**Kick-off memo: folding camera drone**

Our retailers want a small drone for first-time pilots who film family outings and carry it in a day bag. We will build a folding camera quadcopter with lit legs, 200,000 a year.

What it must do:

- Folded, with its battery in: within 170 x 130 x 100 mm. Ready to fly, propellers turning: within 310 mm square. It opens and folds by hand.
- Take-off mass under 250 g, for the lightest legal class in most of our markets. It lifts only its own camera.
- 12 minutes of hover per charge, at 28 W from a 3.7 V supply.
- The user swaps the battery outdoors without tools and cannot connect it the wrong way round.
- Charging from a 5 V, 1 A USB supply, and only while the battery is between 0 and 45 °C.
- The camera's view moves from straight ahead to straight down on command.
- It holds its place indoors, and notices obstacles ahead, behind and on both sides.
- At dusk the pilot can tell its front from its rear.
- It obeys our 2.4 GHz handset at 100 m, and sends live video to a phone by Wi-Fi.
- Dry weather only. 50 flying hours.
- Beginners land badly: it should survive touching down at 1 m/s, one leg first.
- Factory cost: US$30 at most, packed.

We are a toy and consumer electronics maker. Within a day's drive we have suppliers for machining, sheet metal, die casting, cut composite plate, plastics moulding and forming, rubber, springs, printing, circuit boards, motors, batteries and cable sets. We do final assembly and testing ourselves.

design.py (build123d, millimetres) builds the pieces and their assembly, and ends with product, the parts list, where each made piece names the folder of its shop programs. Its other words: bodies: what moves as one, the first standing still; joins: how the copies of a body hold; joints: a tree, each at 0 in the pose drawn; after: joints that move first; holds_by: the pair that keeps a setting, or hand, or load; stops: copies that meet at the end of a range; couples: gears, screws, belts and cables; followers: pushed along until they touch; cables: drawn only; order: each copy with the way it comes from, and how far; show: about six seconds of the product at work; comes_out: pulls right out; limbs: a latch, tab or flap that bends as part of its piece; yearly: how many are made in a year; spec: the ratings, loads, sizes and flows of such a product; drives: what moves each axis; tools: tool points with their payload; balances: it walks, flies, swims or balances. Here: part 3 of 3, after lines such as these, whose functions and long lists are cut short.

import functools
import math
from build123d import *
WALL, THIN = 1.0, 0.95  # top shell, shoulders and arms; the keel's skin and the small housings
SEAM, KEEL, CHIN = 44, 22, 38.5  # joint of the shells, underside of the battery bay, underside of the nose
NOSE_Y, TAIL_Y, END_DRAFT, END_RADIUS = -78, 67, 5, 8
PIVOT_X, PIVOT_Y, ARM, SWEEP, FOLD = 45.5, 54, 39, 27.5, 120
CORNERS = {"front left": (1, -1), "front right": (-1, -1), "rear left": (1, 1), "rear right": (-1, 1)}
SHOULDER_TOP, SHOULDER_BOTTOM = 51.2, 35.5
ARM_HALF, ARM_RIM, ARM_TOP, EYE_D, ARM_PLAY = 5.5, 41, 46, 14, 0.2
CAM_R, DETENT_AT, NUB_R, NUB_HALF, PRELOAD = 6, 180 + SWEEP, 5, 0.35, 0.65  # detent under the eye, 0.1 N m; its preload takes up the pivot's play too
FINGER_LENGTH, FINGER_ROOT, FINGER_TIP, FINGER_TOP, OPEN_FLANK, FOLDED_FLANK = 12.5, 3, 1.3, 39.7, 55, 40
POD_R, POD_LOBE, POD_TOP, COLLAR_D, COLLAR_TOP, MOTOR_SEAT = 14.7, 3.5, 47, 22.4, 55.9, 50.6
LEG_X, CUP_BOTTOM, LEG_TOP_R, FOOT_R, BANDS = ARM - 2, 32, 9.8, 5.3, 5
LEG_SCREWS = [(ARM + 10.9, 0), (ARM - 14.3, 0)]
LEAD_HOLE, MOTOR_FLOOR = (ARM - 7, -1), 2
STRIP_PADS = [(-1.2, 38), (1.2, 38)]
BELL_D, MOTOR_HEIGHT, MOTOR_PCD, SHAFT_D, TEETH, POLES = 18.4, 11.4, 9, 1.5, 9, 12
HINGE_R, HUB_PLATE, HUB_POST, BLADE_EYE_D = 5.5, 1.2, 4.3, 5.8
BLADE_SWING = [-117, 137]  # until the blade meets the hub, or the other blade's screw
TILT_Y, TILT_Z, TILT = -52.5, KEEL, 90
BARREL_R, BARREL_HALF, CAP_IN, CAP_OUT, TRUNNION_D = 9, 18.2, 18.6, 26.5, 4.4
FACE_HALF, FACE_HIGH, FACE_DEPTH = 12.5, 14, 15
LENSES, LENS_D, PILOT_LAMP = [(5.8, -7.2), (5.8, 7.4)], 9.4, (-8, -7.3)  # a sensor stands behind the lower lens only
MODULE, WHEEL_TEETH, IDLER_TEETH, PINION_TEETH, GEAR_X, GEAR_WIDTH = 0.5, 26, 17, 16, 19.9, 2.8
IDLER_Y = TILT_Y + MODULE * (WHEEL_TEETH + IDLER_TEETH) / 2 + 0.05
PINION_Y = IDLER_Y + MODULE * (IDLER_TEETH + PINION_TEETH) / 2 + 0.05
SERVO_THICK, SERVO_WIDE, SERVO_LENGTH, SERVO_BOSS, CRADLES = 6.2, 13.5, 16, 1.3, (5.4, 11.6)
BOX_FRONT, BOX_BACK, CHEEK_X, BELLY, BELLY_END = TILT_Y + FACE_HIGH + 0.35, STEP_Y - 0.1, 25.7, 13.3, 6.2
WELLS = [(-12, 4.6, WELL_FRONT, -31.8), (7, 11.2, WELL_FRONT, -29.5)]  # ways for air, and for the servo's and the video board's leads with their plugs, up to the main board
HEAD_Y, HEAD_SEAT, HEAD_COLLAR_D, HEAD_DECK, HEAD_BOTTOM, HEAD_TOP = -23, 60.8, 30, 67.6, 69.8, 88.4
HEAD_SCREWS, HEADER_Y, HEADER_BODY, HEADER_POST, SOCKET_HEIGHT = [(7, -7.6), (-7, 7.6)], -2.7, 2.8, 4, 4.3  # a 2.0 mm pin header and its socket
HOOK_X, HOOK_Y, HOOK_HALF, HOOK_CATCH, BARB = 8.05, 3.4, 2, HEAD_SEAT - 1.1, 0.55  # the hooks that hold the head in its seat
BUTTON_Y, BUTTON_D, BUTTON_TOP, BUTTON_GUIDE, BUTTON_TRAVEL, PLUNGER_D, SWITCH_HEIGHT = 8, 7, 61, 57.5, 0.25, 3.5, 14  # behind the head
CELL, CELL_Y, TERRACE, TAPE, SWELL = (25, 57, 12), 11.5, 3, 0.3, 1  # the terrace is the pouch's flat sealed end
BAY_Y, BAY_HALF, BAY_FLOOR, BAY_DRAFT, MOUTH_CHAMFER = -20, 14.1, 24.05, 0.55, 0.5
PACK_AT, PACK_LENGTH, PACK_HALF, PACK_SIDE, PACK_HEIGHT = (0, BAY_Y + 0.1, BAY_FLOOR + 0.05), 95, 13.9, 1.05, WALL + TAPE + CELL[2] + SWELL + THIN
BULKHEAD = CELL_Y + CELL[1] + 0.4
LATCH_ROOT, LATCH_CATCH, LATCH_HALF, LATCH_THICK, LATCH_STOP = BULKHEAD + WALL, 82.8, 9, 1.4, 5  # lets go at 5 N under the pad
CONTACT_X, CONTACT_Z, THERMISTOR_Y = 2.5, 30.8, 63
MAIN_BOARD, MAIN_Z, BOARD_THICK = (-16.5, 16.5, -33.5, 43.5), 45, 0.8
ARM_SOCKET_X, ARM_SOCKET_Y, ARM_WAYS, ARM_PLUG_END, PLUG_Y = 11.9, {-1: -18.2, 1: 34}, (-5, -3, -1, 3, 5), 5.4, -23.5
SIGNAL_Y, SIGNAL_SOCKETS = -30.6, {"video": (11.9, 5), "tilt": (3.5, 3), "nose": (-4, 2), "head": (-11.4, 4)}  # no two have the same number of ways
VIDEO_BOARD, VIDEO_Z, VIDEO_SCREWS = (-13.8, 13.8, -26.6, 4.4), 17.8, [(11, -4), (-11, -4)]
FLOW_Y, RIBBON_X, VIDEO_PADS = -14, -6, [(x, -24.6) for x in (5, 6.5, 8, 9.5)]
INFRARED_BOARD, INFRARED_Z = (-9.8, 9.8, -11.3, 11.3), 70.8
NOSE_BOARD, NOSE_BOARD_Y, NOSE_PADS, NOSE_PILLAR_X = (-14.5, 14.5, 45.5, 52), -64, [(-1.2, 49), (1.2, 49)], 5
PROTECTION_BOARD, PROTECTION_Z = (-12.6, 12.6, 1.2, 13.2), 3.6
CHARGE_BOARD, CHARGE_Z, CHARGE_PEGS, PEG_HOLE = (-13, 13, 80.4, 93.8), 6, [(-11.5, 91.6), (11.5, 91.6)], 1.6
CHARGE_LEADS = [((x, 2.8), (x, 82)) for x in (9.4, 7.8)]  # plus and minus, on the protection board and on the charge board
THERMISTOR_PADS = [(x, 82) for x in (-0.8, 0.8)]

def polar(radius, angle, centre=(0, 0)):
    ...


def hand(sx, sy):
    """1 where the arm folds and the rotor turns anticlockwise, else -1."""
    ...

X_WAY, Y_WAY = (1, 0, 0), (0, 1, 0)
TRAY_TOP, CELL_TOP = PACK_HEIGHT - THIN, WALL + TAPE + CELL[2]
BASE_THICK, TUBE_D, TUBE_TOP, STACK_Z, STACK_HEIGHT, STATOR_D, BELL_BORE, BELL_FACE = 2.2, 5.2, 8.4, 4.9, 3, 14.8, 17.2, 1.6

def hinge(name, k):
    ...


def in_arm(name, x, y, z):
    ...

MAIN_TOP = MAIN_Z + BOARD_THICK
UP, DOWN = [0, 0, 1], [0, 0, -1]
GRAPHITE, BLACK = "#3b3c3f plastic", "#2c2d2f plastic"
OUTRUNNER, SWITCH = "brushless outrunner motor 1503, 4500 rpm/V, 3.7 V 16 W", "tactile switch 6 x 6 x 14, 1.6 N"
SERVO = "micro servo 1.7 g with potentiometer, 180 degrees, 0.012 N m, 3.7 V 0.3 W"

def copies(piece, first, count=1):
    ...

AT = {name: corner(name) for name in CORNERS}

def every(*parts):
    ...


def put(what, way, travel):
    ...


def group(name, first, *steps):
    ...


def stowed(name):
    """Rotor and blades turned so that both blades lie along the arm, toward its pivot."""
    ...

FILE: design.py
def finger_limb(name):
    (sx, sy), face = CORNERS[name], CAM_R + 0.2
    place = lambda inward, along, z: [sx * (PIVOT_X - inward), sy * (PIVOT_Y - along), z]
    a, b = place(NUB_R - 0.1, -2.2, SHOULDER_BOTTOM - 0.2), place(face + FINGER_ROOT + 0.3, FINGER_LENGTH - 0.8, FINGER_TOP + 0.1)
    return {"name": f"{name} detent", "of": "Lower shell-1", "box": [list(map(min, a, b)), list(map(max, a, b))],
            "at": place(face + FINGER_ROOT / 2, FINGER_LENGTH, SHOULDER_BOTTOM + 2), "axis": [0, 0, sx * sy], "range": [0, 5]}


def lead(d, finish, *stations):
    """A wire through (body, point) stations; a third item gives its direction there."""
    through = []
    for k, (body, at, *way) in enumerate(stations):
        here, before, after = (Vector(stations[min(max(j, 0), len(stations) - 1)][1]) for j in (k, k - 1, k + 1))
        way = Vector(way[0]) if way else sum(((q - p).normalized() for p, q in ((before, here), (here, after)) if p != q), Vector())
        through.append([body, [round(v, 2) for v in at], [round(v, 3) for v in way.normalized()]])
    return {"d": d, "finish": finish, "through": through}


def arm_leads(name):
    """Three motor wires one above the other, and two light wires inside them, along the arm and round its hub. Folding winds 11 mm on; the bight in the hull gives it."""
    (sx, sy), arm, leads = CORNERS[name], f"{name} arm", []
    at = lambda x, y, z: in_arm(name, x, y, z)
    way = lambda angle: Vector(at(*polar(1, angle), 0)) - Vector(at(0, 0, 0))
    inward = way(180)
    for k, (d, colour, z) in enumerate([(0.5, "black", 42.2), (1.1, "black", 41.85), (1.1, "yellow", 43), (1.1, "red", 44.15), (0.5, "red", 43.4)]):
        light = k in (0, 4)
        lane, r = (-0.6, 4.45) if light else (-1.9, 5.3)
        if light:
            beside, height = STRIP_PADS[k // 4]
            start = [(arm, at(LEG_X - BOARD_THICK / 2, beside * hand(sx, sy), height), inward), (arm, at(LEG_X - 6, -1.2, z - 1.6)), (arm, at(LEG_SCREWS[1][0], -1.85, z), inward)]
        else:
            x, y = LEAD_HOLE[0], LEAD_HOLE[1] + 1.15 * (2 - k)
            start = [(arm, at(x + 0.7, y, MOTOR_SEAT + 3.2), DOWN), (arm, at(x, y, MOTOR_SEAT - 1), DOWN), (arm, at(x - 5.8, -2.7, z), inward)]
        run = [(arm, at(16, lane, z), inward), (arm, at(10, lane, z), inward), (arm, at(*polar(r, -35), z), way(-135)), (arm, at(*polar(r, -75), z), way(-165)),
               ("frame", at(*polar(r, -120), z), way(150)), ("frame", at(-12, 0.5 + lane / 2, z), way(165))]
        y, high, entry = ARM_SOCKET_Y[sy] + sx * ARM_WAYS[k], z + 4.6, ARM_SOCKET_X + ARM_PLUG_END
        if sy < 0:
            bight = [((22, -44, high), (-sx, 0, 0)), ((16.5, -39.5, high), Y_WAY), ((21, -35, high), (sx, 0.3, 0)), ((entry + 6.2 + 0.25 * sx * ARM_WAYS[k], y - 6, MAIN_TOP + 1.5), Y_WAY)]
        else:
            bight = [((23, 51.5, high), (-sx, 0, 0)), ((18.6, 48.5, high), (0, -1, 0)), ((entry + 4.6 - 0.15 * sx * ARM_WAYS[k], y + 4.2, MAIN_TOP + 1.5), (0, -1, 0))]
        leads.append(lead(d, f"{colour} rubber", *start, *run, *[("frame", (sx * px, py, pz), heading) for (px, py, pz), heading in bight], ("frame", (sx * entry, y, MAIN_TOP + 1), (-sx, 0, 0))))
    return leads


def into_plug(socket, shift=0.0):
    return "frame", (SIGNAL_SOCKETS[socket][0] + shift, SIGNAL_Y, MAIN_TOP + 6.3), DOWN

def body_leads():
    well, f, back, left, end = -35.6, "frame", (0, -1, 0), (-1, 0, 0), CAP_IN - SERVO_LENGTH
    wires = lambda *colours: [(k, k - (len(colours) - 1) / 2, f"{colour} rubber") for k, colour in enumerate(colours)]
    over = lambda socket, s: [(f, (SIGNAL_SOCKETS[socket][0] + s, well, MAIN_TOP + 6.3), UP), (f, (SIGNAL_SOCKETS[socket][0] + s, (well + SIGNAL_Y) / 2, MAIN_TOP + 8.8), Y_WAY), into_plug(socket, s)]
    behind = lambda s: sum(WELLS[1][:2]) / 2 + 0.75 * s
    video = [lead(0.5, finish, (f, (*VIDEO_PADS[k], VIDEO_Z + BOARD_THICK), UP), (f, (VIDEO_PADS[k][0] + 0.9 - 0.35 * s, -26.8, 20.8), back), (f, (behind(s), -29.3, 23.6), UP), (f, (behind(s), -29.3, 31.8), UP),
                  (f, (behind(s), -32.4, 34.4), back), (f, (behind(s), well, CHIN - 1), UP), (f, (behind(s), well, CHIN + 2), UP), *over("video", s - 0.5)) for k, s, finish in wires("red", "black", "yellow", "white")]
    # The head's wires lie in a loop, so that the top shell can be lifted to reach their plug.
    head = [lead(0.45, finish, (f, (-2 * s, HEAD_Y + HEADER_Y, INFRARED_Z - HEADER_BODY - HEADER_POST), DOWN), (f, (-2 * s, HEAD_Y + HEADER_Y, HOOK_CATCH - 0.5), DOWN), (f, (-2 * s, HEAD_Y + 1, 55.5), Y_WAY),
                 (f, (-s, -6, 55), Y_WAY), (f, (-5.5, -0.5 - s, 54.5), left), (f, (-11 + s, -6, 54.5), back), (f, (-11.4 - s / 2, SIGNAL_Y + 3, MAIN_TOP + 9.3), back), into_plug("head", -s))
            for _, s, finish in wires("red", "yellow", "black", "black")]
    servo = [lead(0.5, finish, (f, (end, PINION_Y + s, TILT_Z + 8), left), (f, (end - 2.4, PINION_Y + s, TILT_Z + 10.4), UP), (f, (1 + s, well, CHIN - 1), UP), (f, (1 + s, well, CHIN + 2), UP), *over("tilt", s))
             for _, s, finish in wires("black", "red", "white")]
    return [*video, *head, *servo,
            *[lead(0.5, finish, (f, (x, NOSE_BOARD_Y, z), Y_WAY), (f, (s - 2, -50, 51.5)), (f, (SIGNAL_SOCKETS["nose"][0] + s, SIGNAL_Y - 3.5, MAIN_TOP + 9.6), Y_WAY), into_plug("nose", s))
              for (_, s, finish), (x, z) in zip(wires("red", "black"), NOSE_PADS)],
            # The nose camera's flat cable, and the Wi-Fi antenna on the video module's socket
            lead(0.3, "#b8792a plastic", ("camera", (LENSES[0][0], TILT_Y - FACE_DEPTH + 6.3, TILT_Z + LENSES[0][1]), Y_WAY), ("camera", (-1, TILT_Y - 2, TILT_Z - 4)), ("camera", (RIBBON_X, TILT_Y + BARREL_R - 1.5, TILT_Z - 1.8), Y_WAY),
                 (f, (RIBBON_X, BOX_FRONT + 0.5, TILT_Z), (0, 1, 0.4)), (f, (RIBBON_X, -35.6, 27), UP), (f, (RIBBON_X, -33.4, 31), Y_WAY), (f, (RIBBON_X, -31.2, 24), DOWN), (f, (RIBBON_X, VIDEO_BOARD[2] + 0.5, VIDEO_Z + BOARD_THICK + 0.6), Y_WAY)),
            lead(0.5, "grey rubber", (f, (4.5, 0.5, VIDEO_Z + 3), X_WAY), (f, (14, -8, VIDEO_Z + 3), (0, -1, 0)), (f, (14, -21, VIDEO_Z + 3), (0, -1, 0)))]


def pack_leads():
    """The charge wires run along the cell's upper edge, and the thermistor's over the bulkhead."""
    at = lambda x, y, z, way: ("battery", (x, PACK_AT[1] + y, PACK_AT[2] + z), way)
    charge = [lead(0.6, finish, at(x, y0, PROTECTION_Z + BOARD_THICK, UP), at(x, y0, CELL_TOP - 4, UP), at(x + 1, y0 + 6, CELL_TOP + 0.4, Y_WAY), at(edge, CELL_Y + 9, z, Y_WAY), at(edge, BULKHEAD, z, Y_WAY),
                   at(x, y1 - 3, CELL_TOP - 1.5, Y_WAY), at(x, y1, CHARGE_Z + BOARD_THICK, DOWN))
              for ((x, y0), (_, y1)), edge, z, finish in zip(CHARGE_LEADS, (12.2, 11.5), (CELL_TOP + 0.1, CELL_TOP + 0.35), ("red rubber", "black rubber"))]
    return charge + [lead(0.4, "white rubber", at(x, THERMISTOR_Y + 4, CELL_TOP + 0.25, Y_WAY), at(x, y - 5, CELL_TOP, Y_WAY), at(x, y, CHARGE_Z + BOARD_THICK, DOWN)) for x, y in THERMISTOR_PADS]


def made(folder, material, finish):
    return {"folder": folder, "material": material, "finish": finish}


def bought(name, material, finish, grams, **more):
    return {"bought": name, "material": material, "finish": finish, "grams": grams, **more}


def tapped(places, z0, z1):
    return [{"male": False, "d": 1.6, "pitch": 0.35, "from": [*at, z0], "to": [*at, z1]} for at in places]


SCREWS = {"TAPPING 1.7x5": ["Shell screw", "Belly screw", "Bracket screw", "Main board screw"], "TAPPING 1.4x4": ["Cover screw", "Video board screw"],
          "TAPPING 1.4x5": ["Leg screw", "Camera screw"], "TAPPING 1.4x8": ["Head screw"]}
CAMERA_COPIES = ["Camera front-1", "Camera back-1", "Camera module-1", "Tilt wheel-1", "Friction ring-1", *copies("Front lens", 1, 2), *copies("Camera screw", 1, 2)]
MAIN_PARTS = ["Switch-1", "Battery plug-1", "Antenna-1", *copies("Arm socket", 1, 4), "Two way socket-1", "Three way socket-1", "Four way socket-1", "Five way socket-1"]
HEAD_PARTS = [*copies("Infrared emitter", 1, 4), "Infrared receiver-1", "Head plug-1"]
FOLDED = {joint: angle for name in CORNERS for joint, angle in stowed(name).items()}

product = {
    "name": "Folding camera quadcopter with lit legs",
    "yearly": 200000,
    "balances": True,
    "pieces": {
        "Top shell": made("top_shell", "ABS", "#6f7174 plastic"),
        "Lower shell": made("lower_shell", "ABS", BLACK),
        "Nose lens": made("nose_lens", "PC", "#eef2f8 plastic"),
        "Power button": made("power_button", "ABS", BLACK),
        "Belly cover": made("belly_cover", "ABS", GRAPHITE),
        "Camera bracket": made("camera_bracket", "ABS", GRAPHITE),
        "Arm A": made("arm_a", "ABS", GRAPHITE),
        "Arm B": made("arm_b", "ABS", GRAPHITE),
        "Arm cover A": made("arm_cover_a", "ABS", GRAPHITE),
        "Arm cover B": made("arm_cover_b", "ABS", GRAPHITE),
        "Front leg": made("leg", "PP", "clear #2ee61e plastic"),  # clarified; it gives on a hard landing and spares the arm
        "Rear leg": made("leg", "PP", "clear #ff1f5a plastic"),
        "Propeller hub": made("propeller_hub", "PA6", BLACK),
        "Blade A": made("blade_a", "PA6", "#55565a plastic"),
        "Blade B": made("blade_b", "PA6", "#55565a plastic"),
        "Camera front": made("camera_front", "ABS", GRAPHITE),
        "Camera back": made("camera_back", "ABS", GRAPHITE),
        "Tilt wheel": made("tilt_wheel", "acetal (POM)", "white plastic"),
        "Tilt idler": made("tilt_idler", "PA6", "#e8e2cc plastic"),
        "Tilt pinion": made("tilt_pinion", "acetal (POM)", "white plastic"),
        "Head cap": made("head_cap", "ABS", GRAPHITE),
        "Head collar": made("head_collar", "ABS", BLACK),
        "Light guide": made("light_guide", "PC", "#1c1c20 plastic"),  # a black grade that passes infrared
        "Battery tray": made("battery_tray", "ABS", BLACK),
        "Battery lid": made("battery_lid", "ABS", BLACK),
        "Main board": made("main_board", "FR4", "green"),
        "Video board": made("video_board", "FR4", "blue"),
        "Infrared board": made("infrared_board", "FR4", "green"),
        "Protection board": made("protection_board", "FR4", "green"),
        "Charge board": made("charge_board", "FR4", "green"),
        "Nose light board": made("nose_light_board", "FR4", "white"),
        "Green light strip": made("green_light_strip", "FR4", "white"),
        "Red light strip": made("red_light_strip", "FR4", "white"),
        "Motor base": bought(OUTRUNNER, "aluminium", "#303033 paint", 0.8, threads=tapped([polar(MOTOR_PCD / 2, 45 + 90 * k) for k in range(4)], 0, BASE_THICK)),
        "Motor stator": bought(OUTRUNNER, "steel", "#3d5a48 paint", 1.6),
        "Motor winding": bought(OUTRUNNER, "copper", "copper", 1.3),
        "Motor bearing": bought(OUTRUNNER, "steel", "steel", 0.11),
        "Motor bell": bought(OUTRUNNER, "steel", "chrome", 2.3, threads=tapped([(HINGE_R, 0), (-HINGE_R, 0)], MOTOR_HEIGHT, MOTOR_HEIGHT - BELL_FACE)),
        "Motor magnets": bought(OUTRUNNER, "steel", "nickel", 1.1),
        "Motor clip": bought(OUTRUNNER, "steel", "blackened steel", 0.01),
        "Gear motor": bought(SERVO, "ABS", "black plastic", 1.65),
        "Gear motor shaft": bought(SERVO, "acetal (POM)", "black plastic", 0.05),
        "Friction ring": {"bought": "ORING 3x1", "material": "silicone"},
        "Camera module": bought("camera module 8.5 x 8.5, 1080p, 3.3 V, with flat cable", "ABS", "black plastic", 0.6),
        "Downward camera": bought("optical flow camera module 6 x 6, 3.3 V", "ABS", "black plastic", 0.25),
        "Front lens": bought("plane camera window 9.4 mm", "acrylic", "#9fa3ab plastic", 0.1),
        "Infrared emitter": bought("infrared LED 3 mm, 940 nm, 20 mA, 0.03 W", "acrylic", "#23202b plastic", 0.1),
        "Infrared receiver": bought("infrared receiver IRM-H638T, 38 kHz, 3 V, 0.002 W", "acrylic", "#1c1c20 plastic", 0.1),
        "Head plug": bought("surface-mount pin header 1 x 4, 2.0 mm pitch, 4 mm posts", "PA6", "black plastic", 0.15),
        "Head socket": bought("socket 1 x 4, 2.0 mm pitch, with lead", "PA6", "black plastic", 0.15),
        "Arm socket": bought("Molex Pico-Lock 2.0 mm socket, 6 ways, 6.5 A", "PA6", "black plastic", 0.28),
        "Arm plug": bought("Molex Pico-Lock 2.0 mm plug, 6 ways, 6.5 A", "PA6", "white plastic", 0.15),
        "Two way socket": bought("JST SH socket, 2 ways", "PA6", "#efe8d2 plastic", 0.05),
        "Two way plug": bought("JST SH plug, 2 ways", "PA6", "white plastic", 0.03),
        "Three way socket": bought("JST SH socket, 3 ways", "PA6", "#efe8d2 plastic", 0.065),
        "Three way plug": bought("JST SH plug, 3 ways", "PA6", "white plastic", 0.04),
        "Four way socket": bought("JST SH socket, 4 ways", "PA6", "#efe8d2 plastic", 0.08),
        "Four way plug": bought("JST SH plug, 4 ways", "PA6", "white plastic", 0.05),
        "Five way socket": bought("JST SH socket, 5 ways", "PA6", "#efe8d2 plastic", 0.095),
        "Five way plug": bought("JST SH plug, 5 ways", "PA6", "white plastic", 0.06),
        "Switch": bought(SWITCH, "PA6", "steel", 0.2),
        "Switch plunger": bought(SWITCH, "PA6", "black plastic", 0.13),
        "Antenna": bought("wire antenna 2.4 GHz, 31 mm", "copper", "grey plastic", 0.05),
        "Battery plug": bought("blade battery connector, plug, 2 ways, 20 A", "PA6", "black plastic", 0.95),
        "Battery socket": bought("blade battery connector, socket, 2 ways, 20 A", "PA6", "black plastic", 0.5),
        "Cell": bought("lithium polymer cell 122557, 3.7 V 1600 mAh, 25C", "aluminium", "aluminium", 33),
        "Cell thermistor": bought("self-adhesive film NTC thermistor 10 k, with leads", "PC", "#b8792a plastic", 0.02),
        "Cell tape": bought("double-sided foam tape 16 x 43", "foam", "white", 0.03),
        "Blade screw": bought("washer-head screw M1.6 x 6, class 8.8, cross recess, with locking patch", "steel", "blackened steel", 0.15, threads=[{"male": True, "d": 1.6, "pitch": 0.35, "from": [0, 0, 0], "to": [0, 0, -6]}]),
        # Tightened to 0.05 N m, 16 MPa under the head; no liquid threadlocker, which cracks ABS
        "Motor screw": bought("washer-head screw M1.6 x 4, class 8.8, cross recess, with nylon patch", "steel", "blackened steel", 0.12, threads=[{"male": True, "d": 1.6, "pitch": 0.35, "from": [0, 0, 0], "to": [0, 0, -4]}]),
        **{piece: {"bought": size} for size, pieces in SCREWS.items() for piece in pieces},
    },
    "bodies": {
        "frame": ["Lower shell-1"],
        **{f"{n} arm": [c for part in ("arm", "cover", "cover screws", "leg", "strip", "leg screws", "stator", "motor screws") for c in AT[n][part]] for n in CORNERS},
        **{f"{n} propeller": AT[n]["bell"] + AT[n]["hub"] + AT[n]["blade screws"] for n in CORNERS},
        **{f"{n} wing {k + 1}": [AT[n]["blades"][k]] for n in CORNERS for k in (0, 1)},
        "camera": CAMERA_COPIES,
        "idler": ["Tilt idler-1"],
        "pinion": ["Tilt pinion-1", "Gear motor shaft-1"],
        "button": ["Power button-1", "Switch plunger-1"],
        "battery": ["Battery tray-1", "Battery lid-1", "Cell-1", "Cell tape-1", "Cell thermistor-1", "Protection board-1", "Charge board-1", "Battery socket-1"],
    },
    "joins": [
        *[[part, "Main board-1", "solder"] for part in MAIN_PARTS],
        *[[part, "Infrared board-1", "solder"] for part in HEAD_PARTS],
        # The plugs are pushed in by hand and come out again: the arms' latch, and the others hold by their detents
        *[[f"{kind} plug-{k}", f"{kind} socket-{k}", "press"] for kind, count in (("Arm", 4), ("Two way", 1), ("Three way", 1), ("Four way", 1), ("Five way", 1)) for k in range(1, count + 1)],
        *[[part, "Camera front-1", "glue"] for part in ("Camera module-1", "Front lens-1", "Front lens-2")],
        ["Downward camera-1", "Video board-1", "solder"],
        ["Head socket-1", "Top shell-1", "glue"],
        ["Head collar-1", "Top shell-1", "snap"],
        ["Nose lens-1", "Top shell-1", "snap"],
        ["Light guide-1", "Head cap-1", "glue"],
        ["Power button-1", "Switch plunger-1", "press"],
        ["Tilt wheel-1", "Camera front-1", "press"],
        ["Tilt pinion-1", "Gear motor shaft-1", "press"],
        ["Battery socket-1", "Protection board-1", "solder"],
        ["Cell-1", "Protection board-1", "solder"],
        ["Cell tape-1", "Battery tray-1", "glue"],
        ["Cell-1", "Cell tape-1", "glue"],
        ["Cell thermistor-1", "Cell-1", "glue"],
        ["Battery lid-1", "Battery tray-1", "weld"],  # ultrasonic; its energy director is drawn as melted
    ],
    "joints": [
        *[{"name": f"{n} fold", "type": "hinge", "on": "frame", "moves": f"{n} arm", "at": in_arm(n, 0, 0, ARM_RIM), "axis": [0, 0, hand(*c)], "range": [0, FOLD],
           "after": stowed(n), "holds_by": ["Lower shell-1", AT[n]["cover"][0]]} for n, c in CORNERS.items()],
        *[{"name": f"{n} rotor", "type": "hinge", "on": f"{n} arm", "moves": f"{n} propeller", "at": in_arm(n, ARM, 0, MOTOR_SEAT + STACK_Z), "axis": [0, 0, hand(*c)]} for n, c in CORNERS.items()],
        *[{"name": f"{n} blade {k + 1}", "type": "hinge", "on": f"{n} propeller", "moves": f"{n} wing {k + 1}", "at": tuple((hinge(n, k) * Pos(0, 0, 2.7)).position), "axis": [0, 0, hand(*c)],
           "range": BLADE_SWING} for n, c in CORNERS.items() for k in (0, 1)],
        {"name": "camera tilt", "type": "hinge", "on": "frame", "moves": "camera", "at": [0, TILT_Y, TILT_Z], "axis": X_WAY, "range": [0, TILT]},
        {"name": "tilt idler", "type": "hinge", "on": "frame", "moves": "idler", "at": [GEAR_X, IDLER_Y, TILT_Z], "axis": X_WAY},
        {"name": "tilt motor", "type": "hinge", "on": "frame", "moves": "pinion", "at": [CAP_IN, PINION_Y, TILT_Z], "axis": X_WAY},
        {"name": "power button", "type": "slide", "on": "frame", "moves": "button", "at": [0, BUTTON_Y, BUTTON_GUIDE], "axis": DOWN, "range": [0, BUTTON_TRAVEL], "holds_by": ["Switch-1", "Switch plunger-1"]},
        {"name": "battery slide", "type": "slide", "on": "frame", "moves": "battery", "at": [0, 20, CONTACT_Z], "axis": Y_WAY, "range": [0, TAIL_Y - BAY_Y + 2], "comes_out": True,
         "after": {"battery latch": 7}, "holds_by": ["Battery tray-1", "Lower shell-1"]},
    ],
    "stops": [
        *[{"joint": f"{n} fold", "at": angle, "between": [AT[n]["arm"][0], "Lower shell-1"]} for n in CORNERS for angle in (0, FOLD)],
        {"joint": "camera tilt", "at": 0, "between": ["Camera front-1", "Lower shell-1"]},
        {"joint": "camera tilt", "at": TILT, "between": ["Camera back-1", "Camera bracket-1"]},
        {"joint": "power button", "at": 0, "between": ["Switch plunger-1", "Switch-1"]},
        {"joint": "power button", "at": BUTTON_TRAVEL, "between": ["Switch plunger-1", "Switch-1"]},
        {"joint": "battery slide", "at": 0, "between": ["Battery tray-1", "Lower shell-1"]},
    ],
    "limbs": [
        *[finger_limb(n) for n in CORNERS],
        {"name": "battery latch", "of": "Battery tray-1", "box": [[-LATCH_HALF - 0.4, LATCH_ROOT + 0.7, -2.5], [LATCH_HALF + 0.4, PACK_LENGTH + 1, WALL + 0.5]],
         "at": [0, PACK_AT[1] + LATCH_ROOT, PACK_AT[2] + WALL - LATCH_THICK / 2], "axis": X_WAY, "range": [0, 7.5]},
    ],
    "followers": [{"joint": f"{n} detent", "between": [f"{n} detent", AT[n]["cover"][0]], "toward": -1} for n in CORNERS],
    "couples": [
        {"follows": "tilt idler", "drive": "camera tilt", "ratio": -WHEEL_TEETH / IDLER_TEETH, "between": ["Tilt idler-1", "Tilt wheel-1"]},
        {"follows": "tilt motor", "drive": "tilt idler", "ratio": -IDLER_TEETH / PINION_TEETH, "between": ["Tilt pinion-1", "Tilt idler-1"]},
    ],
    "drives": [
        *[{"joint": f"{n} rotor", "by": [AT[n]["stator"][0], AT[n]["bell"][0]], "rated": 0.005, "peak": 0.0085, "speed": 57600} for n in CORNERS],
        # The servo holds the angle that it is sent, ramped at this speed; it turns 146 degrees. A push on the camera turns it back, as far as the stops.
        {"joint": "camera tilt", "by": ["Gear motor-1", "Gear motor shaft-1"], "rated": 0.005, "peak": 0.015, "speed": 60},
    ],
    "tools": [{"on": "Camera front-1", "at": [LENSES[0][0], TILT_Y - FACE_DEPTH, TILT_Z + LENSES[0][1]], "payload_kg": 0}],
    # Rails. VBAT: the cell, 3.7 V and 40 A, through the protection board and the blade connector: 7 A in hover, 18 A at full thrust, 26 A for 0.1 s in a throttle step.
    #        The protection trips at 43 A at the least, hot and at its low limit, so only on a short circuit.
    #        VUSB: 5 V from the USB socket to the charger, which sends 0.54 A by two wires to the protection board; the thermistor on the cell has two wires to the charger.
    #        +3V0: a regulator on the main board, 0.1 A. +3V3: one on the video board, 0.35 A.
    # Rotor motors: six transistors of 15 A or more and a controller each on VBAT; 4.3 A at full thrust, 3.5 A rms in each of the three wires, 6.5 A plugs.
    #        Sensorless, no brake; the controller switches off a motor that stalls.
    # Leg and nose lights: VBAT through a 0.35 A resettable fuse and one transistor, 0.2 A in all, by two wires each.
    # Video board: VBAT through a 1.1 A resettable fuse and a transistor, and a serial link, by four wires in a five-way plug, which fits no other socket; the nose camera by its flat cable; the downward camera is soldered on.
    # Tilt servo: the video board's supply, 0.25 A stalled, and its pulse, by three wires.
    # Obstacle head: +3V0 and its signal by four wires to the socket in the tower.
    # Inertial sensor, barometer, receiver and power button are on the main board. The handset's stop opens all bridges.
    "cables": [wire for n in CORNERS for wire in arm_leads(n)] + body_leads() + pack_leads(),
    "order": [
        *[step for n in CORNERS for step in (
            group(f"{n} leg", AT[n]["leg"], put(AT[n]["strip"], UP, 42)),
            group(f"{n} arm", AT[n]["arm"], put(AT[n]["stator"] + AT[n]["bell"], UP, 15), put(AT[n]["motor screws"], DOWN, 15), put(AT[n]["cover"], DOWN, 10),
                  put(AT[n]["cover screws"], DOWN, 10), put(f"@{n} leg", DOWN, 10), put(AT[n]["leg screws"], DOWN, 20)))],
        # The wheel is pressed on while the front half is open, over a stepped anvil that backs the trunnion's root
        group("camera", "Camera front-1", put("Tilt wheel-1", X_WAY, 8), put(copies("Front lens", 1, 2), (0, -1, 0), 8), put("Camera module-1", Y_WAY, 20),
              put("Camera back-1", Y_WAY, 10), put(copies("Camera screw", 1, 2), Y_WAY, 15), put("Friction ring-1", (-1, 0, 0), 5)),
        group("tilt motor", ["Gear motor-1", "Gear motor shaft-1"], put("Tilt pinion-1", X_WAY, 8)),
        group("tilt train", "@camera", put("Tilt idler-1", X_WAY, 8), put("@tilt motor", X_WAY, 30)),
        group("video", "Video board-1", put("Downward camera-1", DOWN, 5)),
        group("belly", "Belly cover-1", put("@video", UP, 15), put(copies("Video board screw", 1, 2), UP, 12), put("@tilt train", UP, 30),
              put("Camera bracket-1", UP, 20), put(copies("Belly screw", 1, 2), DOWN, 18)),
        group("main board", "Main board-1", put(["Switch-1", "Switch plunger-1"], UP, 5), put(MAIN_PARTS[2:], UP, 5), put("Battery plug-1", DOWN, 5), put("Power button-1", UP, 6)),
        group("top", "Top shell-1", put("Nose lens-1", (0, -1, 0), 15), put("Head socket-1", UP, 8)),
        group("infrared", "Infrared board-1", put("Infrared receiver-1", UP, 5), put(HEAD_PARTS[:4], UP, 20), put("Head plug-1", DOWN, 5)),
        group("head", "Head collar-1", put("@infrared", UP, 12), put("Head cap-1", UP, 22), put(copies("Head screw", 1, 2), DOWN, 18), put("Light guide-1", UP, 16)),
        group("cell", "Protection board-1", put("Battery socket-1", UP, 5), put("Cell-1", UP, 5), put("Cell thermistor-1", UP, 5)),
        group("battery", "Battery tray-1", put("Cell tape-1", UP, 16), put("@cell", UP, 16), put("Charge board-1", UP, 12), put("Battery lid-1", UP, 14)),
        {"put": ["Lower shell-1"]},
        put("@belly", DOWN, 25),
        put(copies("Bracket screw", 1, 2), UP, 15),
        put(copies("Belly screw", 3, 2), DOWN, 18),
        put("@main board", UP, 25),
        put(copies("Main board screw", 1, 4), UP, 10),
        put("Nose light board-1", UP, 10),
        *[put(f"@{n} arm", UP, 50) for n in CORNERS],
        *[put(f"Arm plug-{k + 1}", (sx, 0, 0), 7) for k, (sx, _) in enumerate(CORNERS.values())],
        put(["Two way plug-1", "Three way plug-1", "Four way plug-1", "Five way plug-1"], UP, 6),
        put("@top", UP, 25),
        put(copies("Shell screw", 1, 8), DOWN, 30),
        put(every("hub"), UP, 5),
        put(every("blades"), UP, 8),
        put(every("blade screws"), UP, 10),
        put("@head", UP, 12),
        put("@battery", Y_WAY, PACK_LENGTH + 5),
    ],
    "show": [
        {"move": FOLDED, "seconds": 0.6},
        {"move": {f"{n} fold": FOLD for n in CORNERS}, "seconds": 1},
        {"move": {f"{n} fold": 0 for n in CORNERS}, "seconds": 1},
        {"move": {joint: 0 for joint in FOLDED}, "seconds": 0.6},
        {"light": True, "seconds": 0.3},
        {"move": {"camera tilt": TILT, **{f"{n} rotor": 1440 for n in CORNERS}}, "seconds": 1.6, "steady": True},
        {"move": {"camera tilt": 0, **{f"{n} rotor": 2880 for n in CORNERS}}, "seconds": 1.6, "steady": True},
    ],
    "spec": {"grams": 160, "volts": 3.7, "watts": 28, "run_hours": 0.2},
}
